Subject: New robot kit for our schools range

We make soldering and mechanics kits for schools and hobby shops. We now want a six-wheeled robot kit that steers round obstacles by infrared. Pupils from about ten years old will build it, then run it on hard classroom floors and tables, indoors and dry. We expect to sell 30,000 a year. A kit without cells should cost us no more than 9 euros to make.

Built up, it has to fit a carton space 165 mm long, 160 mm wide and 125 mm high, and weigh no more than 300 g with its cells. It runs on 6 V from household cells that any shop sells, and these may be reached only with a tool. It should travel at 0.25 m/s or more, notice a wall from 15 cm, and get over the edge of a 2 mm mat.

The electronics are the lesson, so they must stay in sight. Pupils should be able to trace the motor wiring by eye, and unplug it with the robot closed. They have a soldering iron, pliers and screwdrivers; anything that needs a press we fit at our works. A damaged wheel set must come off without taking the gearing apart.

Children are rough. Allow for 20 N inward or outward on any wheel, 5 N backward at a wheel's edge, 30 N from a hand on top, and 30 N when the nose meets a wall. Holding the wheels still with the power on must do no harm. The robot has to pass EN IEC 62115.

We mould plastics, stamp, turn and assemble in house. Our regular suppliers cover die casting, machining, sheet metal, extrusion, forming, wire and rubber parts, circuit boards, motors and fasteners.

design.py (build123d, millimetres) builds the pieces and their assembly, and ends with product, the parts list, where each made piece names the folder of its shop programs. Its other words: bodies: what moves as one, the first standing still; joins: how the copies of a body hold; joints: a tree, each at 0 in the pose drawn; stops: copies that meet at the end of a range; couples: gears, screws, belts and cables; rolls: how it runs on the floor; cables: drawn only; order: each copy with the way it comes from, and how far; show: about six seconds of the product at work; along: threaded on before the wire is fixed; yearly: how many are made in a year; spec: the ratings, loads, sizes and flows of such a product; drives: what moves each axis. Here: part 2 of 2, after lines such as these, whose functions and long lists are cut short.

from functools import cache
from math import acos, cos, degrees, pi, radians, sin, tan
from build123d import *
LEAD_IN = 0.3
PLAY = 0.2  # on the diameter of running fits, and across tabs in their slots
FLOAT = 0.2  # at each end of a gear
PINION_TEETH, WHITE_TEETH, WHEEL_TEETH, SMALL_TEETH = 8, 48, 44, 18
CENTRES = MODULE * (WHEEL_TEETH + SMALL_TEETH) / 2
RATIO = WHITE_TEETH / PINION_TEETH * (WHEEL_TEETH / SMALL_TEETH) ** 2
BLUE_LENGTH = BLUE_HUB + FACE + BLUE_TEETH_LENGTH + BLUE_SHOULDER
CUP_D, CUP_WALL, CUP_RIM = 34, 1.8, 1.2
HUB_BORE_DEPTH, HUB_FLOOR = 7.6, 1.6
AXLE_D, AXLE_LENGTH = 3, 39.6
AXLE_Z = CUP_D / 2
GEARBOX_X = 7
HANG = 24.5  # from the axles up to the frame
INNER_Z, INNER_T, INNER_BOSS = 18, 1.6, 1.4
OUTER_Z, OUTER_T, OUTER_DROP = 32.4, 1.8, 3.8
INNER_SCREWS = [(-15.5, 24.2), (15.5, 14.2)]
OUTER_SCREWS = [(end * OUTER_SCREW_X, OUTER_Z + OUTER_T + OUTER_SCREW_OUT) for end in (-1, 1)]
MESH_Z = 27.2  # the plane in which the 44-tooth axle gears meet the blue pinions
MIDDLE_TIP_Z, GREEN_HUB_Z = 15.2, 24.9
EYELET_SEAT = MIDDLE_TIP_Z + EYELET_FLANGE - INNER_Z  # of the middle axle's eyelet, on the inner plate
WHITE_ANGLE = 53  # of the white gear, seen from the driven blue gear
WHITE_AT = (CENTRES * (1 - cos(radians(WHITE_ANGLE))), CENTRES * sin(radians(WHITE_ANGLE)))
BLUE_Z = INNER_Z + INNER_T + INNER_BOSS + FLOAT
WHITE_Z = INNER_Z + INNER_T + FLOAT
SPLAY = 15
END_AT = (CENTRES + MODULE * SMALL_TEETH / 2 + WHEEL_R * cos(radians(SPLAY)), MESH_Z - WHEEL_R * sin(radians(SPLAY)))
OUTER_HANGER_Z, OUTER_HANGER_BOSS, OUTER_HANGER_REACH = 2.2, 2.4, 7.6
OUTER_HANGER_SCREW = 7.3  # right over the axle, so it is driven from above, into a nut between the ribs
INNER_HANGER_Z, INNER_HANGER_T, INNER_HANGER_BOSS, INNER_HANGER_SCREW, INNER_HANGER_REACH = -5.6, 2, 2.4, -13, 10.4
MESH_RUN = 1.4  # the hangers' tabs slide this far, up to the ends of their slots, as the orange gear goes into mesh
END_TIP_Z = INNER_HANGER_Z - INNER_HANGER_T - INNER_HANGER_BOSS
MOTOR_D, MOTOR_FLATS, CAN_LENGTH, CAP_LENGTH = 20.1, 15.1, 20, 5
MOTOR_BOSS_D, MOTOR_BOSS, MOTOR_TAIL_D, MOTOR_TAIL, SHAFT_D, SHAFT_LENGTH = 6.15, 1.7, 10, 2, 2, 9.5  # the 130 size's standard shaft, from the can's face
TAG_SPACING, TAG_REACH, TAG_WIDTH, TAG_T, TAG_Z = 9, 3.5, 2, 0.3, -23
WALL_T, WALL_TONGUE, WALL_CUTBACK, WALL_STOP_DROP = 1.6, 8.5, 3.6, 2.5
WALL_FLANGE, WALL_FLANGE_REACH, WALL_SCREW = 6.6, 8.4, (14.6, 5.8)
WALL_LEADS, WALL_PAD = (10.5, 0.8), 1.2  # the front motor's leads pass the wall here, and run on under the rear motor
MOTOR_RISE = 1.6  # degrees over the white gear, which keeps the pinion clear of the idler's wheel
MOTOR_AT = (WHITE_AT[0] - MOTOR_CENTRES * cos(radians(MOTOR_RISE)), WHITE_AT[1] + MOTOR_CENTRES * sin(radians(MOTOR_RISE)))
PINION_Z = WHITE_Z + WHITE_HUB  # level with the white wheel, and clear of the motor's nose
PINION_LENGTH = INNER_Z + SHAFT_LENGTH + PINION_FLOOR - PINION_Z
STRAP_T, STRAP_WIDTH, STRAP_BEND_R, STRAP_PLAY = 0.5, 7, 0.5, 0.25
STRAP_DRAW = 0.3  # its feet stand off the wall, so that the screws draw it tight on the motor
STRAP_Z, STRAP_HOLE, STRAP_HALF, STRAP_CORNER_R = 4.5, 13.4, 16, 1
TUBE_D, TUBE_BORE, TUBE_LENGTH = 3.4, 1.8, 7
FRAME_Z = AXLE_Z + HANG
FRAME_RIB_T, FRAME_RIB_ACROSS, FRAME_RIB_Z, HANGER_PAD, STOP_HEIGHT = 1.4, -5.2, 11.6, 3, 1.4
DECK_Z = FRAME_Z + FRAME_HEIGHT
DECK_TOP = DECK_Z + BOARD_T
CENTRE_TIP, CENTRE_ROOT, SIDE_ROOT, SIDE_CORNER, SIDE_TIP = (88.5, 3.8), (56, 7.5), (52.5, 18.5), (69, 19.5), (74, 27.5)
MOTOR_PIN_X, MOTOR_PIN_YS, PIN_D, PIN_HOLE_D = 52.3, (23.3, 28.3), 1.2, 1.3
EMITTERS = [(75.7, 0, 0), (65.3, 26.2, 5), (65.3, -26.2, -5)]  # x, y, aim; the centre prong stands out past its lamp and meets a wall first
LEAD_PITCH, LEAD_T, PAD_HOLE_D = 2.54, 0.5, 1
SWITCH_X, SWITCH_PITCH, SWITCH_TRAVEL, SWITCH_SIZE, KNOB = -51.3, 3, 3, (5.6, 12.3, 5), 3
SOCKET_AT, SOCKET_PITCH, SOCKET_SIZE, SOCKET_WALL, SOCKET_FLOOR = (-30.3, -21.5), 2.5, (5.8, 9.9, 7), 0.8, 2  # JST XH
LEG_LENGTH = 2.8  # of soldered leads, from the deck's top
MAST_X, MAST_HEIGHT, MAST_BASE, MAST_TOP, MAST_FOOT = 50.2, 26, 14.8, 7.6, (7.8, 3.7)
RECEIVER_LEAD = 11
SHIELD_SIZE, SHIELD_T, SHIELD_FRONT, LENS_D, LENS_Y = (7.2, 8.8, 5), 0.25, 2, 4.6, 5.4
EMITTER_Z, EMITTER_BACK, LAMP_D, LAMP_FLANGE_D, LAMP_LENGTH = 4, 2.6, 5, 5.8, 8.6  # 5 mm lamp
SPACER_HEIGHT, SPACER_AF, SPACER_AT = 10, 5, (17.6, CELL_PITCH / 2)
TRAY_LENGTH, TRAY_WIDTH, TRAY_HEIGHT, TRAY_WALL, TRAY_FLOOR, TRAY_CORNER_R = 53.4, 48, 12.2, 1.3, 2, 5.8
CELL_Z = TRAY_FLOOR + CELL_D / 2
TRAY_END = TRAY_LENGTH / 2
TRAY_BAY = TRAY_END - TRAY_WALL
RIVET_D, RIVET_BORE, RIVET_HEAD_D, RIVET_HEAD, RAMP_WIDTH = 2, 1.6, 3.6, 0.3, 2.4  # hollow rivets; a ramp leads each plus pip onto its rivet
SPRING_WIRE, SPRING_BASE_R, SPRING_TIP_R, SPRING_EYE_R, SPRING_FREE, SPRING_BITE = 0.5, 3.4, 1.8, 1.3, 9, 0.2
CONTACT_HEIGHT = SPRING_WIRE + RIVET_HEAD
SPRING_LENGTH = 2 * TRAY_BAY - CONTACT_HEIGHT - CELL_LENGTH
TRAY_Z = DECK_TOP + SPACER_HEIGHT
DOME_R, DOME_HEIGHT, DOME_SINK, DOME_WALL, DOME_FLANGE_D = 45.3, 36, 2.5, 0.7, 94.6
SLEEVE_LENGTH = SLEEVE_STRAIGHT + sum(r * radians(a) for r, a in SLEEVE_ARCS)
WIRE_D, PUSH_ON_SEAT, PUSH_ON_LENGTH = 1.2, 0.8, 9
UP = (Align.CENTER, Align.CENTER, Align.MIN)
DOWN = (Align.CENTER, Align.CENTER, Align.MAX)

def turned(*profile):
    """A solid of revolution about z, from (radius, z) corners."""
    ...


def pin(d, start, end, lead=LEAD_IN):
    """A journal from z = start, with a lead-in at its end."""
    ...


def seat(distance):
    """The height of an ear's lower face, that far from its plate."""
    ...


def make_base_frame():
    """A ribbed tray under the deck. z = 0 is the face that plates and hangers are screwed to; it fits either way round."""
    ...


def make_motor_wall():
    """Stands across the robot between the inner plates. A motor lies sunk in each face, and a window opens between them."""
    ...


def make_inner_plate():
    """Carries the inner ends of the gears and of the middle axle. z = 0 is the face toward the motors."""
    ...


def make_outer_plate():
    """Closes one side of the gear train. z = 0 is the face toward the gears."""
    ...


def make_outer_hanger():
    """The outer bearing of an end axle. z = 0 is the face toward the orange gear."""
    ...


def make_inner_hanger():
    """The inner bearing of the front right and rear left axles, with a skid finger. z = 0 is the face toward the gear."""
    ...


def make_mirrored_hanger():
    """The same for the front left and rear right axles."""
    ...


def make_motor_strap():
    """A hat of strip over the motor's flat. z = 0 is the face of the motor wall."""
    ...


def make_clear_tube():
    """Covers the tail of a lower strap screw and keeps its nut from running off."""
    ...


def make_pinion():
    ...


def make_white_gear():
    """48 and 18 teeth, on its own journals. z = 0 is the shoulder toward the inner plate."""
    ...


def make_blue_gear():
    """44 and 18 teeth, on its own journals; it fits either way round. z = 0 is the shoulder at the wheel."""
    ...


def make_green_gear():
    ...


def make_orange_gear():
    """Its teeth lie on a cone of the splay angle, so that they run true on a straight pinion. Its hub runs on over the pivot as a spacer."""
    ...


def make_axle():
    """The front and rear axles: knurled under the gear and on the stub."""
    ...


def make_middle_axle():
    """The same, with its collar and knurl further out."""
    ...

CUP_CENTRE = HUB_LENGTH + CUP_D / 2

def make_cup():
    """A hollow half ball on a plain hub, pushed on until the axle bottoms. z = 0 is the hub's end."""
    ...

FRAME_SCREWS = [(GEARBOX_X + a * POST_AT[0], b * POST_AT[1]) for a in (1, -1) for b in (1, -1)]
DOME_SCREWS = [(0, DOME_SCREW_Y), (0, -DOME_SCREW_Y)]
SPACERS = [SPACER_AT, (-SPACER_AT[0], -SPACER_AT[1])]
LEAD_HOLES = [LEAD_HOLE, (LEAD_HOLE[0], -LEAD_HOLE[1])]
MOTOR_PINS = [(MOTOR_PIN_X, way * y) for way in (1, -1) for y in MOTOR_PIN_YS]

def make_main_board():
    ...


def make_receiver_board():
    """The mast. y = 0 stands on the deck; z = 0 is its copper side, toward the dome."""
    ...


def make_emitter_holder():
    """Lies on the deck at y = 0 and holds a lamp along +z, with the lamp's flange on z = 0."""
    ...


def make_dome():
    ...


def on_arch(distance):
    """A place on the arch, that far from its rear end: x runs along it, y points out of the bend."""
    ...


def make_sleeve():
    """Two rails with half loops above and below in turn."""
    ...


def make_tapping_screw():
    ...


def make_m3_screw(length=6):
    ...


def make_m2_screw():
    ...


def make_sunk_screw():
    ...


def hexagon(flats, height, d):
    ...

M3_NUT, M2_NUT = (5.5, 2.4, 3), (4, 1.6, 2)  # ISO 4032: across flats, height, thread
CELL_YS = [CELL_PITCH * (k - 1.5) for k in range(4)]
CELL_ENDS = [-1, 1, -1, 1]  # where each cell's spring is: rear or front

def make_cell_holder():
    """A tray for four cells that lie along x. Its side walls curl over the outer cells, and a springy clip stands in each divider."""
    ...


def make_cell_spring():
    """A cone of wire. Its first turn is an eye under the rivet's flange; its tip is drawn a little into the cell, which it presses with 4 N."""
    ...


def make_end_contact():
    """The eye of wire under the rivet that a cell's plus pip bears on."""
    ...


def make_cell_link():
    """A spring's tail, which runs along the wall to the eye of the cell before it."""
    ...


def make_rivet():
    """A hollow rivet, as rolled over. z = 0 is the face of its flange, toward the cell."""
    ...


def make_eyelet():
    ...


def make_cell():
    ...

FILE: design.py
def motor_section():
    with BuildSketch() as section:
        Circle(MOTOR_D / 2)
        Rectangle(MOTOR_FLATS, MOTOR_D, mode=Mode.INTERSECT)
    return section.sketch


@cache
def make_motor():
    with BuildPart() as can:
        extrude(motor_section(), amount=-CAN_LENGTH)
        fillet(can.edges().group_by(Axis.Z)[-1], 0.8)
        Cylinder(MOTOR_BOSS_D / 2, MOTOR_BOSS, align=UP)
        Hole(SHAFT_D / 2 + 0.03)
    return can.part


@cache
def make_motor_cap():
    with BuildPart() as cap:
        extrude(Pos(0, 0, -CAN_LENGTH) * motor_section(), amount=-CAP_LENGTH)
        with Locations((0, 0, -CAN_LENGTH - CAP_LENGTH)):
            Cylinder(MOTOR_TAIL_D / 2, MOTOR_TAIL, align=DOWN)
        with Locations(*[(-MOTOR_FLATS / 2, way * TAG_SPACING / 2, TAG_Z) for way in (1, -1)]):
            Box(TAG_REACH, TAG_T, TAG_WIDTH, align=(Align.MAX, Align.CENTER, Align.CENTER))
        with Locations((0, 0, -CAN_LENGTH)):
            Hole(SHAFT_D / 2 + 0.03, CAP_LENGTH + 0.1)
    return cap.part


@cache
def make_motor_shaft():
    return pin(SHAFT_D, -CAN_LENGTH - CAP_LENGTH, SHAFT_LENGTH, 0.2)


@cache
def make_motor_capacitor():
    with BuildPart() as disc:
        Cylinder(2.3, 2)
        fillet(disc.edges().filter_by(GeomType.CIRCLE), 0.8)
        Cylinder(LEAD_T / 2, TAG_SPACING - TAG_T, rotation=(90, 0, 0))
    return disc.part


@cache
def make_emitter():
    """Along +z like its holder, with its leads bent down through the deck. It runs at 4 mA, 5 mW."""
    with BuildPart() as lamp:
        with Locations((0, EMITTER_Z, 0)):
            Cylinder(LAMP_FLANGE_D / 2, 1, align=UP)
            Cylinder(LAMP_D / 2, LAMP_LENGTH - LAMP_D / 2, align=UP)
            with Locations((0, 0, LAMP_LENGTH - LAMP_D / 2)):
                Sphere(LAMP_D / 2, arc_size1=0, align=UP)
        for way in (1, -1):
            with BuildLine(Plane.YZ.offset(way * LEAD_PITCH / 2)) as lead:
                FilletPolyline((EMITTER_Z, 0), (EMITTER_Z, -EMITTER_BACK), (-LEG_LENGTH, -EMITTER_BACK), radius=0.8)
            with BuildSketch():
                with Locations((way * LEAD_PITCH / 2, EMITTER_Z)):
                    Rectangle(LEAD_T, LEAD_T)
            sweep(path=lead.wire())
    return lamp.part


@cache
def make_receiver():
    """Stands on the mast's top edge at y = 0, with its leads down the copper side."""
    width, height, depth = (size - 2 * SHIELD_T for size in SHIELD_SIZE)
    with BuildPart() as module:
        with Locations((0, 0, SHIELD_FRONT - SHIELD_T - depth)):
            Box(width, height + SHIELD_T, depth - 1.6, align=(Align.CENTER, Align.MIN, Align.MIN))
        with Locations((0, LENS_Y, SHIELD_FRONT - SHIELD_T - LENS_D / 2)):
            Sphere(LENS_D / 2 - 0.05, arc_size1=0, align=UP)
        with GridLocations(LEAD_PITCH, 0, 3, 1):
            Box(LEAD_T, RECEIVER_LEAD, LEAD_T, align=(Align.CENTER, Align.MAX, Align.MAX))
    return module.part


@cache
def make_receiver_shield():
    width, height, depth = SHIELD_SIZE
    with BuildPart() as shield:
        with Locations((0, 0, SHIELD_FRONT)):
            Box(width, height, depth, align=(Align.CENTER, Align.MIN, Align.MAX))
        with Locations((0, 0, SHIELD_FRONT - SHIELD_T)):
            Box(width - 2 * SHIELD_T, height - SHIELD_T, depth - 2 * SHIELD_T, align=(Align.CENTER, Align.MIN, Align.MAX), mode=Mode.SUBTRACT)
        with BuildSketch(Plane.XY.offset(SHIELD_FRONT)):
            with Locations((0, LENS_Y)):
                Circle(LENS_D / 2 + 0.2)
                for angle in (45, -45):
                    Rectangle(2 * LENS_D, 0.4, rotation=angle, mode=Mode.SUBTRACT)
        extrude(amount=-SHIELD_T, mode=Mode.SUBTRACT)
        with Locations((0, height, SHIELD_FRONT - depth / 2)):  # the seams of its folded top
            with GridLocations(width - 2, 0, 2, 1):
                Box(0.8, 2 * SHIELD_T, depth / 2, mode=Mode.SUBTRACT)
    return shield.part


def legs(pitch, d):
    with BuildPart() as row:
        with GridLocations(0, pitch, 1, 3):
            Cylinder(d / 2, LEG_LENGTH, align=DOWN)
    return row.part


@cache
def make_switch():
    with BuildPart() as case:
        Box(*SWITCH_SIZE, align=UP)
        fillet(case.edges().filter_by(Axis.Y).group_by(Axis.Z)[-1], 0.5)
        add(legs(SWITCH_PITCH, 0.8))
        with Locations((0, 0, SWITCH_SIZE[2] / 2)):
            Box(KNOB + 0.1, KNOB + SWITCH_TRAVEL, SWITCH_SIZE[2], align=UP, mode=Mode.SUBTRACT)
    return case.part


@cache
def make_switch_knob():
    with BuildPart() as knob:
        Box(KNOB, KNOB, SWITCH_SIZE[2] / 2 + 3.5, align=UP)
        chamfer(knob.edges().group_by(Axis.Z)[-1], LEAD_IN)
    return knob.part


def plug_section():
    with BuildSketch() as section:
        Rectangle(SOCKET_SIZE[0] - 2 * SOCKET_WALL, SOCKET_SIZE[1] - 2 * SOCKET_WALL)
        with Locations((SOCKET_SIZE[0] / 2 - SOCKET_WALL, 0)):
            with GridLocations(0, 2 * SOCKET_PITCH, 1, 2):
                Rectangle(2 * SOCKET_WALL, 1)  # keys
    return section.sketch


@cache
def make_battery_socket():
    with BuildPart() as socket:
        Box(*SOCKET_SIZE, align=UP)
        add(legs(SOCKET_PITCH, 0.7))
        extrude(Pos(0, 0, SOCKET_FLOOR) * plug_section(), amount=SOCKET_SIZE[2], mode=Mode.SUBTRACT)
    return socket.part


PLUG_HEIGHT, PLUG_GRIP = 7.5, 0.06


@cache
def make_battery_plug():
    with BuildPart() as plug:
        extrude(plug_section(), amount=PLUG_HEIGHT)
        Box(SOCKET_SIZE[0] / 2, SOCKET_SIZE[1] - 2 * SOCKET_WALL + PLUG_GRIP, PLUG_HEIGHT / 2, align=UP)  # pads that wedge it in the header
    return plug.part


@cache
def make_motor_pin():
    return turned((0, -LEG_LENGTH), (PIN_D / 2, -LEG_LENGTH), (PIN_D / 2, 0), (1.2, 0), (1.2, PUSH_ON_SEAT), (PIN_D / 2, PUSH_ON_SEAT), (PIN_D / 2, 5.7), (0.3, 6), (0, 6))


@cache
def make_push_on():
    return turned((PIN_D / 2 - 0.005, 0), (1.1, 0), (1.1, 5.5), (0.8, 6), (0.8, 7), (1.1, 7.3), (1.1, PUSH_ON_LENGTH), (0, PUSH_ON_LENGTH), (0, 5.5), (PIN_D / 2 - 0.005, 5.5))


# Places

LEFT = Plane((GEARBOX_X, 0, AXLE_Z), x_dir=(-1, 0, 0), z_dir=(0, 1, 0)).location
RIGHT = Plane((GEARBOX_X, 0, AXLE_Z), x_dir=(1, 0, 0), z_dir=(0, -1, 0)).location
SIDES = [LEFT, RIGHT]
ENDS = [side * Pos(end * END_AT[0], 0, END_AT[1]) * Rot(0, end * SPLAY, 0) for side in SIDES for end in (1, -1)]  # rear left, front left, front right, rear right
AXLES = [side * Pos(0, 0, MIDDLE_TIP_Z) for side in SIDES] + [end * Pos(0, 0, END_TIP_Z) for end in ENDS]
HUBS = [axle * Pos(0, 0, AXLE_LENGTH - HUB_BORE_DEPTH) for axle in AXLES]
MOTORS = [side * Pos(*MOTOR_AT, INNER_Z) for side in SIDES]
WALL = Plane((GEARBOX_X, 0, AXLE_Z), x_dir=(0, 1, 0), z_dir=(1, 0, 0)).location
WALL_FACES = [WALL, WALL * Rot(0, 180, 0)]
STRAPS = [face * Pos(STRAP_Z, MOTOR_AT[1], WALL_T / 2) * Rot(0, 0, 90) for face in WALL_FACES]
STRAP_HOLES = [strap * Pos(way * STRAP_HOLE, 0, 0) for strap in STRAPS for way in (1, -1)]  # upper, lower
MAST = Plane((MAST_X, 0, DECK_TOP), x_dir=(0, 1, 0), z_dir=(1, 0, 0)).location
LAMPS = [Pos(x, y, DECK_TOP) * Rot(0, 0, aim) * Plane((EMITTER_BACK, 0, 0), x_dir=(0, 1, 0), z_dir=(1, 0, 0)).location for x, y, aim in EMITTERS]
ARCHES = [Plane((x, y, DECK_TOP), x_dir=(run := Vector(MOTOR_PIN_X - x, way * sum(MOTOR_PIN_YS) / 2 - y, 0)), z_dir=run.cross(Vector(0, 0, 1))).location
          for (x, y), way in zip(LEAD_HOLES, (1, -1))]


def in_tray(end, y, depth=0):
    """On the inner face of the tray's front (1) or rear (-1) wall, looking along the cells."""
    return Plane((end * (TRAY_BAY - depth), y, TRAY_Z + CELL_Z), x_dir=(0, -1, 0), z_dir=(-end, 0, 0)).location


def from_below(x, z, distance):
    """A screw that goes up through an ear, that far from its plate."""
    return Pos(x, seat(distance), z) * Rot(90, 0, 0)


def meshing(turn, count, other, toward):
    """The turn of the gear that meshes with one of count teeth and lies toward that angle from it."""
    return toward + 180 + 180 / other - (turn - toward) * count / other


BLUE_TURN = meshing(0, WHEEL_TEETH, SMALL_TEETH, 0) % (360 / SMALL_TEETH)
WHITE_TURN = meshing(BLUE_TURN, WHEEL_TEETH, SMALL_TEETH, 180 - WHITE_ANGLE)
PINION_TURN = meshing(WHITE_TURN, WHITE_TEETH, PINION_TEETH, 180 - MOTOR_RISE)
IDLERS = [LEFT * Pos(-CENTRES, 0, BLUE_Z + BLUE_LENGTH) * Rot(180, 0, 0), RIGHT * Pos(-CENTRES, 0, BLUE_Z)]  # only the left one has its wheel outboard

if __name__ == "__main__":
    tapping = make_tapping_screw()
    m2_nut, m3_nut, hex_post = hexagon(*M2_NUT), hexagon(*M3_NUT), hexagon(SPACER_AF, SPACER_HEIGHT, 3)
    assembly = Compound(children=[
        Pos(GEARBOX_X, 0, FRAME_Z) * make_base_frame(),  # Base frame-1
        WALL * make_motor_wall(),  # Motor wall-1
        *[face * from_below(-WALL_SCREW[0], WALL_SCREW[1], WALL_SCREW[1] - WALL_T / 2) * tapping for face in WALL_FACES],  # Gearbox screw
        *[motor * make_motor() for motor in MOTORS],  # Motor
        *[motor * make_motor_cap() for motor in MOTORS],  # Motor cap
        *[motor * make_motor_shaft() for motor in MOTORS],  # Motor shaft
        *[motor * Pos(-MOTOR_FLATS / 2 - TAG_REACH + 0.8, 0, TAG_Z) * make_motor_capacitor() for motor in MOTORS],  # Motor capacitor
        *[side * Pos(*MOTOR_AT, PINION_Z) * Rot(0, 0, PINION_TURN) * make_pinion() for side in SIDES],  # Pinion
        *[strap * make_motor_strap() for strap in STRAPS],  # Motor strap
        *[hole * Pos(0, 0, STRAP_DRAW + STRAP_T) * make_m2_screw() for hole in STRAP_HOLES],  # Strap screw
        *[hole * Pos(0, 0, -WALL_T - M2_NUT[1]) * Rot(0, 0, 30) * m2_nut for hole in STRAP_HOLES],  # Strap nut
        *[hole * Pos(0, 0, -WALL_T - M2_NUT[1] - TUBE_LENGTH) * make_clear_tube() for hole in STRAP_HOLES[1::2]],  # Clear tube
        *[side * Pos(0, 0, INNER_Z) * make_inner_plate() for side in SIDES],  # Inner plate
        *[side * from_below(x, z, max(z - INNER_Z - INNER_T, INNER_Z - z)) * tapping for side in SIDES for x, z in INNER_SCREWS],  # Gearbox screw
        *[side * Pos(0, 0, INNER_Z + EYELET_SEAT) * Rot(180, 0, 0) * make_eyelet() for side in SIDES],  # Eyelet
        *[side * Pos(*WHITE_AT, WHITE_Z) * Rot(0, 0, WHITE_TURN) * make_white_gear() for side in SIDES],  # White gear
        *[side * Pos(CENTRES, 0, BLUE_Z) * Rot(0, 0, BLUE_TURN) * make_blue_gear() for side in SIDES],  # Blue gear
        *[idler * Rot(0, 0, BLUE_TURN) * make_blue_gear() for idler in IDLERS],  # Blue gear
        *[side * Pos(0, 0, MESH_Z) * make_green_gear() for side in SIDES],  # Green gear
        *[side * Pos(0, 0, OUTER_Z) * make_outer_plate() for side in SIDES],  # Outer plate
        *[side * from_below(x, z, z - OUTER_Z - OUTER_T) * tapping for side in SIDES for x, z in OUTER_SCREWS],  # Gearbox screw
        *[end * Pos(0, 0, INNER_HANGER_Z) * make_inner_hanger() for end in ENDS[0::2]],  # Inner hanger
        *[end * Pos(0, 0, INNER_HANGER_Z) * make_mirrored_hanger() for end in ENDS[1::2]],  # Mirrored hanger
        *[end * from_below(0, INNER_HANGER_SCREW, INNER_HANGER_SCREW - INNER_HANGER_Z + INNER_HANGER_T) * tapping for end in ENDS],  # Gearbox screw
        *[end * Pos(0, 0, INNER_HANGER_Z) * make_eyelet() for end in ENDS],  # Eyelet
        *[end * Pos(0, 0, OUTER_HANGER_Z) * make_outer_hanger() for end in ENDS],  # Outer hanger
        *[end * Pos(0, HANG + HANGER_PAD, OUTER_HANGER_SCREW) * Rot(-90, 0, 0) * make_m3_screw(8) for end in ENDS],  # Hanger screw
        *[end * from_below(0, OUTER_HANGER_SCREW, OUTER_HANGER_SCREW - OUTER_HANGER_Z - OUTER_T) * Rot(0, 0, 30) * m3_nut for end in ENDS],  # Hanger nut
        *[end * make_orange_gear() for end in ENDS],  # Orange gear
        *[axle * make_middle_axle() for axle in AXLES[:2]],  # Middle axle
        *[axle * make_axle() for axle in AXLES[2:]],  # Axle
        *[hub * make_cup() for hub in HUBS],  # Cup
        Pos(0, 0, DECK_Z) * make_main_board(),  # Main board-1
        *[Pos(x, y, DECK_TOP) * tapping for x, y in FRAME_SCREWS],  # Deck screw
        MAST * make_receiver_board(),  # Receiver board-1
        MAST * Pos(0, MAST_HEIGHT, 0) * make_receiver(),  # Receiver-1
        MAST * Pos(0, MAST_HEIGHT, 0) * make_receiver_shield(),  # Receiver shield-1
        *[lamp * make_emitter_holder() for lamp in LAMPS],  # Emitter holder
        *[lamp * make_emitter() for lamp in LAMPS],  # Emitter
        Pos(SWITCH_X, 0, DECK_TOP) * make_switch(),  # Switch-1
        Pos(SWITCH_X, SWITCH_TRAVEL / 2, DECK_TOP + SWITCH_SIZE[2] / 2) * make_switch_knob(),  # Switch knob-1
        *[Pos(x, y, DECK_TOP) * make_motor_pin() for x, y in MOTOR_PINS],  # Motor pin
        *[Pos(x, y, DECK_TOP + PUSH_ON_SEAT) * make_push_on() for x, y in MOTOR_PINS],  # Push on socket
        Pos(*SOCKET_AT, DECK_TOP) * make_battery_socket(),  # Battery socket-1
        Pos(*SOCKET_AT, DECK_TOP + SOCKET_FLOOR) * make_battery_plug(),  # Battery plug-1
        *[Pos(x, y, DECK_TOP) * hex_post for x, y in SPACERS],  # Hex post
        *[Pos(x, y, DECK_Z) * Rot(180, 0, 0) * make_m3_screw() for x, y in SPACERS],  # Post screw
        Pos(0, 0, TRAY_Z) * make_cell_holder(),  # Cell holder-1
        *[Pos(x, y, TRAY_Z + TRAY_FLOOR) * make_sunk_screw() for x, y in SPACERS],  # Holder screw
        *[in_tray(-end, y) * make_cell_link() for end, y in zip(CELL_ENDS[:3], CELL_YS)],  # Cell link
        in_tray(-1, CELL_YS[3]) * make_end_contact(),  # End contact-1
        *[in_tray(end, y, CONTACT_HEIGHT) * make_rivet() for end in (-1, 1) for y in CELL_YS],  # Rivet
        *[in_tray(end, y) * make_cell_spring() for end, y in zip(CELL_ENDS, CELL_YS)],  # Cell spring
        *[in_tray(end, y, SPRING_LENGTH) * make_cell() for end, y in zip(CELL_ENDS, CELL_YS)],  # Cell
        Pos(0, 0, DECK_TOP) * make_dome(),  # Dome-1
        *[Pos(x, y, DECK_TOP + DOME_WALL) * make_m3_screw() for x, y in DOME_SCREWS],  # Dome screw
        *[Pos(x, y, DECK_Z - M3_NUT[1]) * Rot(0, 0, 30) * m3_nut for x, y in DOME_SCREWS],  # Dome nut
        *[place * make_sleeve() for place in ARCHES],  # Sleeve
    ])


# The product


def made(folder, material, finish, **more):
    return {"folder": folder, "material": material, "finish": finish, **more}


def bought(name, material, finish, grams, **more):
    return {"bought": name, "material": material, "finish": finish, "grams": grams, **more}


def copies(name, *numbers):
    return [f"{name}-{n}" for n in numbers]


def point(place, *at):
    return list((place * Pos(*at or (0, 0, 0))).position)


def way(place, *direction):
    return list((place * Pos(*direction)).position - place.position)


FRAME_GREY, CUP_GREY = "#a09cab plastic", "#767b8b plastic"
MOTOR = f"DC motor 130 size (FA-130) with a knurled shaft that stands out {SHAFT_LENGTH} mm, 4.5 V 1 W, 7000 rpm"
RECEIVER = "infrared receiver module 38 kHz 3.9 V in its shield"
SWITCH = "slide switch, 1 pole, pins at 3 mm, 30 V 2 A"
HOLDER = f"battery holder for 4 AAA cells with a tap and three leads, conical springs {SPRING_FREE} mm free"
PIECES = {
    "Base frame": made("base_frame", "ABS", FRAME_GREY),
    "Motor wall": made("motor_wall", "ABS", FRAME_GREY),
    "Inner plate": made("inner_plate", "ABS", FRAME_GREY),
    "Outer plate": made("outer_plate", "ABS", FRAME_GREY),
    "Outer hanger": made("outer_hanger", "ABS", FRAME_GREY),
    "Inner hanger": made("inner_hanger", "ABS", FRAME_GREY),
    "Mirrored hanger": made("mirrored_hanger", "ABS", FRAME_GREY),
    "Motor strap": made("motor_strap", "steel DC01", "zinc steel"),
    "Clear tube": made("clear_tube", "TPU", "clear"),
    "Pinion": made("pinion", "PA6", "white plastic"),
    "White gear": made("white_gear", "acetal (POM)", "white plastic"),
    "Blue gear": made("blue_gear", "PA6", "#2aa9b8 plastic"),
    "Green gear": made("green_gear", "acetal (POM)", "#3aa648 plastic"),
    "Orange gear": made("orange_gear", "acetal (POM)", "#ff7412 plastic"),
    "Axle": made("axle", "cold-heading steel C10C", "zinc steel"),
    "Middle axle": made("middle_axle", "cold-heading steel C10C", "zinc steel"),
    "Cup": made("cup", "ABS", CUP_GREY),
    "Main board": made("main_board", "FR4", "black plastic"),
    "Receiver board": made("receiver_board", "FR4", "black plastic"),
    "Emitter holder": made("emitter_holder", "ABS", "black plastic"),
    "Dome": made("dome", "PETG", "clear"),
    "Sleeve": made("sleeve", "TPE", "#f5ee3c plastic"),
    "Gearbox screw": {"bought": "TAPPING 3x7"},
    "Hanger screw": {"bought": "ISO7045 M3x8"},
    "Hanger nut": {"bought": "ISO4032 M3"},
    "Deck screw": {"bought": "TAPPING 3x7"},
    "Strap screw": {"bought": "ISO7045 M2x10"},
    "Strap nut": {"bought": "ISO4032 M2"},
    "Post screw": {"bought": "ISO7045 M3x6"},
    "Holder screw": {"bought": "ISO10642 M3x6", "finish": "zinc steel"},
    "Dome screw": {"bought": "ISO7045 M3x6"},
    "Dome nut": {"bought": "ISO4032 M3"},
    "Cell holder": bought(HOLDER, "ABS", "black plastic", 10),
    "Cell spring": bought(HOLDER, "spring steel", "nickel", 0.15, flexible=True),
    "Cell link": bought(HOLDER, "spring steel", "nickel", 0.02),
    "End contact": bought(HOLDER, "spring steel", "nickel", 0.013),
    "Rivet": bought(HOLDER, "brass", "nickel", 0.06),
    "Cell": {"bought": "CELL AAA", "finish": "#1f3556 paint", "grams": 11.5},  # alkaline; the kit is sold without
    "Hex post": bought("hexagon spacer M3 x 10", "brass", "brass", 1.2, threads=[{"male": False, "d": 3, "pitch": 0.5, "from": [0, 0, 0], "to": [0, 0, SPACER_HEIGHT]}]),
    "Eyelet": bought("brass eyelet 2.1 x 2.7 x 4", "brass", "brass", 0.1),
    "Motor": bought(MOTOR, "steel", "zinc steel", 15),
    "Motor cap": bought(MOTOR, "PA6", "white plastic", 2),
    "Motor shaft": bought(MOTOR, "steel", "steel", 0.8),
    "Motor capacitor": bought("ceramic capacitor 100 nF 50 V", "ceramic", "#d9822b paint", 0.15),
    "Emitter": bought("infrared LED 5 mm, 940 nm, 1.3 V 20 mA 0.03 W", "epoxy", "clear", 0.3),
    "Receiver": bought(RECEIVER, "epoxy", "black plastic", 0.4),
    "Receiver shield": bought(RECEIVER, "steel", "nickel", 0.4),
    "Switch": bought(SWITCH, "steel", "nickel", 0.9),
    "Switch knob": bought(SWITCH, "PA6", "black plastic", 0.1),
    "Motor pin": bought("solder terminal pin 1.2 mm", "brass", "nickel", 0.1),
    "Push on socket": bought("crimp socket terminal for a 1.2 mm pin, 3 A", "brass", "nickel", 0.15),
    "Battery socket": bought("JST XH header, 3 poles, 3 A", "PA6", "white plastic", 0.3),
    "Battery plug": bought("JST XH plug, 3 poles, 3 A", "PA6", "white plastic", 0.3),
}

MOTOR_RPM, MOTOR_STALL, MOTOR_RATED, EFFICIENCY = 6100, 0.003, 0.0008, 0.7  # estimates: under load; N m; through three meshes

AXLE_RPM, STALL, RATED = round(MOTOR_RPM / RATIO), round(MOTOR_STALL * RATIO * EFFICIENCY, 3), round(MOTOR_RATED * RATIO * EFFICIENCY, 3)
bodies = {"frame": [], "switch knob": ["Switch knob-1"]}
joints = [{"name": "power", "type": "slide", "on": "frame", "moves": "switch knob", "at": [SWITCH_X, 0, DECK_TOP + SWITCH_SIZE[2]], "axis": [0, -1, 0],
           "range": [0, SWITCH_TRAVEL], "holds_by": ["Switch knob-1", "Switch-1"]}]
joins, couples, drives, wheels = [], [], [], []
INNER_HANGERS = ["Inner hanger-1", "Mirrored hanger-1", "Inner hanger-2", "Mirrored hanger-2"]


def turning(name, members, place, outward):
    """A body on its own hinge. A positive turn is that of a wheel which rolls forward."""
    bodies[name] = members
    joints.append({"name": name, "type": "hinge", "on": "frame", "moves": name, "at": point(place), "axis": way(place, 0, 0, outward)})


def geared(follower, driver, ratio, *between):
    couples.append({"follows": follower, "drive": driver, "ratio": ratio, "between": list(between)})


for n, (hand, side, outward, ends) in enumerate([("left", LEFT, 1, ("rear", "front")), ("right", RIGHT, -1, ("front", "rear"))], 1):
    middle, blue, idler, white, rotor = (f"{hand} {name}" for name in ("middle axle", "blue gear", "idler", "white gear", "motor"))
    turning(middle, [f"Middle axle-{n}", f"Green gear-{n}", f"Cup-{n}"], side * Pos(0, 0, OUTER_Z), outward)
    turning(blue, [f"Blue gear-{n}"], side * Pos(CENTRES, 0, MESH_Z), outward)
    turning(idler, [f"Blue gear-{n + 2}"], side * Pos(-CENTRES, 0, MESH_Z), outward)
    turning(white, [f"White gear-{n}"], side * Pos(*WHITE_AT, WHITE_Z), outward)
    turning(rotor, [f"Motor shaft-{n}", f"Pinion-{n}"], side * Pos(*MOTOR_AT, INNER_Z), outward)
    geared(blue, middle, -WHEEL_TEETH / SMALL_TEETH, f"Blue gear-{n}", f"Green gear-{n}")
    geared(idler, middle, -WHEEL_TEETH / SMALL_TEETH, f"Blue gear-{n + 2}", f"Green gear-{n}")
    geared(white, blue, -WHEEL_TEETH / SMALL_TEETH, f"White gear-{n}", f"Blue gear-{n}")
    geared(rotor, white, -WHITE_TEETH / PINION_TEETH, f"Pinion-{n}", f"White gear-{n}")
    drives.append({"joint": middle, "by": [f"Motor-{n}", f"Motor shaft-{n}"], "rated": RATED, "peak": STALL, "speed": 6 * AXLE_RPM})
    wheels.append([middle, f"Cup-{n}"])
    joins += [[f"Pinion-{n}", f"Motor shaft-{n}", "press"], [f"Green gear-{n}", f"Middle axle-{n}", "press"], [f"Cup-{n}", f"Middle axle-{n}", "press"],
              [f"Eyelet-{n}", f"Inner plate-{n}", "press"], [f"Motor capacitor-{n}", f"Motor cap-{n}", "solder"], [f"Clear tube-{n}", f"Strap screw-{2 * n}", "press"]]
    for k, end, driver, gear in zip((2 * n - 1, 2 * n), ends, (blue, idler), (n, n + 2)):
        name = f"{hand} {end} axle"
        turning(name, [f"Axle-{k}", f"Orange gear-{k}", f"Cup-{k + 2}"], ENDS[k - 1], outward)
        geared(name, driver, -SMALL_TEETH / WHEEL_TEETH, f"Orange gear-{k}", f"Blue gear-{gear}")
        joins += [[f"Orange gear-{k}", f"Axle-{k}", "press"], [f"Cup-{k + 2}", f"Axle-{k}", "press"], [f"Eyelet-{k + 2}", INNER_HANGERS[k - 1], "press"]]

SOLDERED = [*copies("Emitter", 1, 2, 3), *copies("Motor pin", 1, 2, 3, 4), "Switch-1", "Battery socket-1", "Receiver board-1"]
joins += [[part, "Main board-1", "solder"] for part in SOLDERED]
joins += [["Receiver-1", "Receiver board-1", "solder"]]
joins += [["Battery plug-1", "Battery socket-1", "press"]]  # it holds by its contacts and its friction lock, and pulls out by hand
joins += [[f"Push on socket-{n}", f"Motor pin-{n}", "press"] for n in (1, 2, 3, 4)]  # slit spring sockets that pull off by hand
joins += [[f"Sleeve-{n}", "Dome-1", "press"] for n in (1, 2)]  # what really keeps a sleeve on is the pair of leads threaded through it
joins += [[f"Cell-{n}", "Cell holder-1", "snap"] for n in (1, 2, 3, 4)]


def put(names, direction=None, travel=30):
    step = {"put": [names] if isinstance(names, str) else names}
    return {**step, "from": direction, "travel": travel} if direction else step


def group(name, steps, direction, travel=30):
    return [{"group": name, "steps": steps}, put("@" + name, direction, travel)]


ABOVE, BELOW, BEHIND = [0, 0, 1], [0, 0, -1], [-1, 0, 0]
motor_steps, order = [put("Motor wall-1")], [put("Base frame-1")]
for n, (motor, strap) in enumerate(zip(MOTORS, STRAPS), 1):
    front, back = way(strap, 0, 0, 1), way(strap, 0, 0, -1)
    motor_steps += group(f"motor {n}", [put([f"Motor-{n}", f"Motor cap-{n}", f"Motor shaft-{n}"]), put(f"Pinion-{n}", way(motor, 0, 0, 1)), put(f"Motor capacitor-{n}", front)], front)
    motor_steps += [put(f"Motor strap-{n}", front), put(copies("Strap screw", 2 * n - 1, 2 * n), front), put(copies("Strap nut", 2 * n - 1, 2 * n), back), put(f"Clear tube-{n}", back)]
for n, side in enumerate(SIDES, 1):  # each inner plate goes over its pinion onto the motor's nose
    motor_steps += group(f"inner plate {n}", [put(f"Inner plate-{n}"), put(f"Eyelet-{n}", way(side, 0, 0, -1))], way(side, 0, 0, 1))
order += [*group("motors", motor_steps, BELOW, 45), put(copies("Gearbox screw", 1, 2, 3, 4, 5, 6), BELOW, 45)]
# The axle gears are pressed up to their collars in the factory, from the pivot end, and come in the kit like that
for n, side in enumerate(SIDES, 1):
    out, inward = way(side, 0, 0, 1), way(side, 0, 0, -1)
    axle, idler = group(f"green gear with shaft {n}", [put(f"Middle axle-{n}"), put(f"Green gear-{n}", inward)], out), [put(f"Blue gear-{n + 2}", out)]
    order.append({"put": [f"White gear-{n}"], "path": [way(side, 0, 0, PINION_LENGTH + 2 * FLOAT), [0, 0, -45]]})
    order += [put(f"Blue gear-{n}", out), *(axle + idler if side is LEFT else idler + axle)]  # the left idler's wheel lies outside the green gear
    order += [put(f"Outer plate-{n}", out), put(copies("Gearbox screw", 2 * n + 5, 2 * n + 6), BELOW, 40)]
order += [put(f"Cup-{n}", way(side, 0, 0, 1), 20) for n, side in enumerate(SIDES, 1)]  # squeezed on together: the motor wall is the strut between their axles
# An end axle gets its hangers and its cup on the bench. The set rises beside its place and slides into mesh; it comes off again with two screws
for k, end in enumerate(ENDS, 1):
    out, inward = way(end, 0, 0, 1), way(end, 0, 0, -1)
    bench = [put(f"Axle-{k}"), put(f"Orange gear-{k}", inward), put(f"Outer hanger-{k}", out), put(f"Cup-{k + 2}", out, 20),
             *group(f"inner hanger {k}", [put(INNER_HANGERS[k - 1]), put(f"Eyelet-{k + 2}", out)], inward, 15)]
    out_of_mesh = way(end, (MESH_RUN - PLAY / 2) * (1 if k % 2 else -1), 0, 0)
    order += [{"group": f"end axle {k}", "steps": bench}, {"put": [f"@end axle {k}"], "path": [out_of_mesh, [0, 0, -45]]},
              put(f"Gearbox screw-{k + 10}", BELOW, 40), put(f"Hanger nut-{k}", out, 8), put(f"Hanger screw-{k}", ABOVE, 15)]

deck_steps = [put("Main board-1"), put(["Switch-1", "Switch knob-1"], ABOVE), put(["Battery socket-1", *copies("Motor pin", 1, 2, 3, 4)], ABOVE)]
for n, lamp in enumerate(LAMPS, 1):  # the leads go through the holder straight, and are bent down afterwards
    deck_steps += group(f"emitter {n}", [put(f"Emitter holder-{n}"), put(f"Emitter-{n}", way(lamp, 0, 0, 1), 15)], ABOVE, 15)
deck_steps += group("mast", [put("Receiver board-1"), put(["Receiver-1", "Receiver shield-1"], ABOVE, 20)], ABOVE, 15)
deck_steps += [put(copies("Hex post", 1, 2), ABOVE, 15), put(copies("Post screw", 1, 2), BELOW, 15)]
holder = ["Cell holder-1", "End contact-1", *copies("Cell link", 1, 2, 3), *copies("Cell spring", 1, 2, 3, 4), *copies("Rivet", *range(1, 9))]
order += [*group("deck", deck_steps, ABOVE), put(copies("Deck screw", 1, 2, 3, 4), ABOVE), put(holder, ABOVE),
          put(copies("Holder screw", 1, 2), ABOVE), put("Battery plug-1", ABOVE), put(copies("Cell", 1, 2, 3, 4), ABOVE),
          put("Dome-1", ABOVE, 45), put(copies("Dome screw", 1, 2), ABOVE), put(copies("Dome nut", 1, 2), BELOW, 15),
          put(copies("Push on socket", 1, 2, 3, 4), ABOVE, 15), put(copies("Sleeve", 1, 2), ABOVE)]  # the leads are threaded through the sleeves before they are plugged on


def lead(colour, *through):
    """A wire through (point, direction) pairs."""
    return {"d": WIRE_D, "finish": f"{colour} plastic", "through": [["frame", list(at), list(Vector(toward).normalized())] for at, toward in through]}


def over_the_dome(n, across, pin_y):
    """A motor lead from under the deck, up through deck and dome, along sleeve n and down onto its pin."""
    foot = Vector(point(ARCHES[n], 0, 0, across))
    stations = [ARCHES[n] * on_arch(SLEEVE_LENGTH * k / 12) for k in range(12)] + [ARCHES[n] * on_arch(SLEEVE_LENGTH - 2)]
    return [((foot.X, foot.Y, DECK_Z - 4), ABOVE), *[(point(at, 0, 0, across), way(at, 1, 0, 0)) for at in stations],
            ((MOTOR_PIN_X, pin_y, DECK_TOP + PUSH_ON_SEAT + PUSH_ON_LENGTH), BELOW)]


def motor_tag(n, upper):
    return point(MOTORS[n], -MOTOR_FLATS / 2 - TAG_REACH, upper * TAG_SPACING / 2, TAG_Z)


def past_the_wall(across):
    """A lead of the front motor through the hole in the motor wall, under the rear motor and up behind it."""
    y, z = across - WALL_LEADS[0], AXLE_Z + WALL_LEADS[1]
    return [((GEARBOX_X + 5, y, z), BEHIND), ((GEARBOX_X - 17, y, z), BEHIND), ((-22 + across, across, 20), (-1, 1, 0.3))]


def to_plug(pole, drop):
    x, y, z = SOCKET_AT[0], SOCKET_AT[1] + pole * SOCKET_PITCH, DECK_TOP + SOCKET_FLOOR + PLUG_HEIGHT
    return [((x, y + drop, z + drop), (0, -1, 0)), ((x, y, z), BELOW)]


def rivet_head(end, y):
    return (end * (TRAY_END + RIVET_HEAD), y, TRAY_Z + CELL_Z)


# Rails: 6 V from four AAA cells (0.1 A: emitters, buzzer, and 3.9 V for controller and receiver through 100 ohms and a Zener
# diode); 4.5 V from the tap after three cells (a motor takes 0.25 A at full load, 0.6 A stalled). The switch lies in the common negative.
# Left motor: bridge Q6, Q8, Q10, Q12 (0.7 A), orange and blue leads to pins J2. Right motor: bridge Q5, Q7, Q9, Q11, yellow and
# green leads to pins J3. Emitters: Q1, Q3, Q4, soldered in. Receiver: three tracks up the mast to the controller's input.
# Each bridge has a resettable fuse (F2, F3) that holds 0.25 A and trips by 0.5 A, so a stalled motor is cut off. Until then, and at
# starting, both motors draw 1.3 A with the logic (2 x 0.6 A + 0.1 A), within the switch's 2 A.
HALF_WIRE = WIRE_D / 2 + 0.05
cables = [
    lead("orange", (motor_tag(0, 1), (0.2, -1, -0.4)), ((23.5, -11.5, 25), (-0.8, -0.2, -1)), *past_the_wall(-HALF_WIRE), *over_the_dome(0, HALF_WIRE, MOTOR_PIN_YS[0])),
    lead("blue", (motor_tag(0, -1), (0.3, -0.7, -1)), ((24, -9, 20.5), (-1, -0.5, -0.8)), *past_the_wall(HALF_WIRE), *over_the_dome(0, -HALF_WIRE, MOTOR_PIN_YS[1])),
    lead("yellow", (motor_tag(1, 1), BEHIND), ((-27, -4, 33), (-1, -1, 0)), *over_the_dome(1, HALF_WIRE, -MOTOR_PIN_YS[1])),
    lead("green", (motor_tag(1, -1), BEHIND), ((-28, -3, 29), (-1, -0.8, 0.6)), *over_the_dome(1, -HALF_WIRE, -MOTOR_PIN_YS[0])),
    lead("black", (rivet_head(-1, CELL_YS[0]), (-0.5, -1, 0.2)), ((SOCKET_AT[0], SOCKET_AT[1] - SOCKET_PITCH, DECK_TOP + SOCKET_FLOOR + PLUG_HEIGHT), (0.1, 0.3, -1))),
    lead("red", (rivet_head(-1, CELL_YS[3]), (-0.2, -1, -0.3)), ((-30.3, 2, TRAY_Z + 5), (0, -1, 0)), *to_plug(1, 5.5)),
    lead("orange", (rivet_head(1, CELL_YS[2]), (0.3, -1, -0.6)), ((29, -20, TRAY_Z + 1.5), (0, -1, 0)), ((22, -26.5, TRAY_Z + 1.5), BEHIND), ((-24, -26.2, TRAY_Z + 5), (-1, 0.15, 0)),
         ((SOCKET_AT[0], SOCKET_AT[1], DECK_TOP + SOCKET_FLOOR + PLUG_HEIGHT), (-0.2, 0.2, -1))),
]

product = {
    "name": "Escape Robot",
    "yearly": 30000,
    "pieces": PIECES,
    "bodies": bodies,
    "joins": joins,
    "joints": joints,
    "stops": [{"joint": "power", "at": at, "between": ["Switch knob-1", "Switch-1"]} for at in (0, SWITCH_TRAVEL)],
    "couples": couples,
    "drives": drives,
    "rolls": {"along": [1, 0, 0], "wheels": wheels},  # all six cups roll; the end ones follow the middle ones through their gears
    "cables": cables,
    "order": order,  # the teeth and journals are greased before the plates are closed
    "show": [{"move": {"power": SWITCH_TRAVEL}, "seconds": 0.3}, {"move": {"power": 0}, "seconds": 0.3}, {"light": True, "seconds": 0.5},
             {"move": {"roll": 240}, "seconds": 1.9}, {"move": {"roll": 60}, "seconds": 1.4}, {"move": {"roll": 260}, "seconds": 1.6}],
    "spec": {"grams": 230, "volts": 6,  # the mass, with cells, is an estimate
             # estimates for a toy: picked up by two opposite cups, pulled or bumped at a cup, pressed down by a hand, run into a wall, and stalled
             "loads": [{"on": "Cup-2", "newtons": 20, "way": [0, 1, 0]}, {"on": "Cup-5", "newtons": 20, "way": way(ENDS[2], 0, 0, -1)},
                       {"on": "Cup-1", "newtons": 20, "way": [0, 1, 0]}, {"on": "Cup-4", "newtons": 20, "way": way(ENDS[1], 0, 0, 1)},
                       {"on": "Cup-5", "newtons": 5, "way": BEHIND, "at": point(HUBS[4], CUP_D / 2, 0, CUP_CENTRE)},
                       {"on": "Dome-1", "newtons": 30, "way": BELOW}, {"on": "Main board-1", "newtons": 30, "way": BEHIND, "at": [CENTRE_TIP[0], 0, DECK_TOP]},
                       *[{"joint": drive["joint"], "newton_metres": STALL} for drive in drives]]},
}
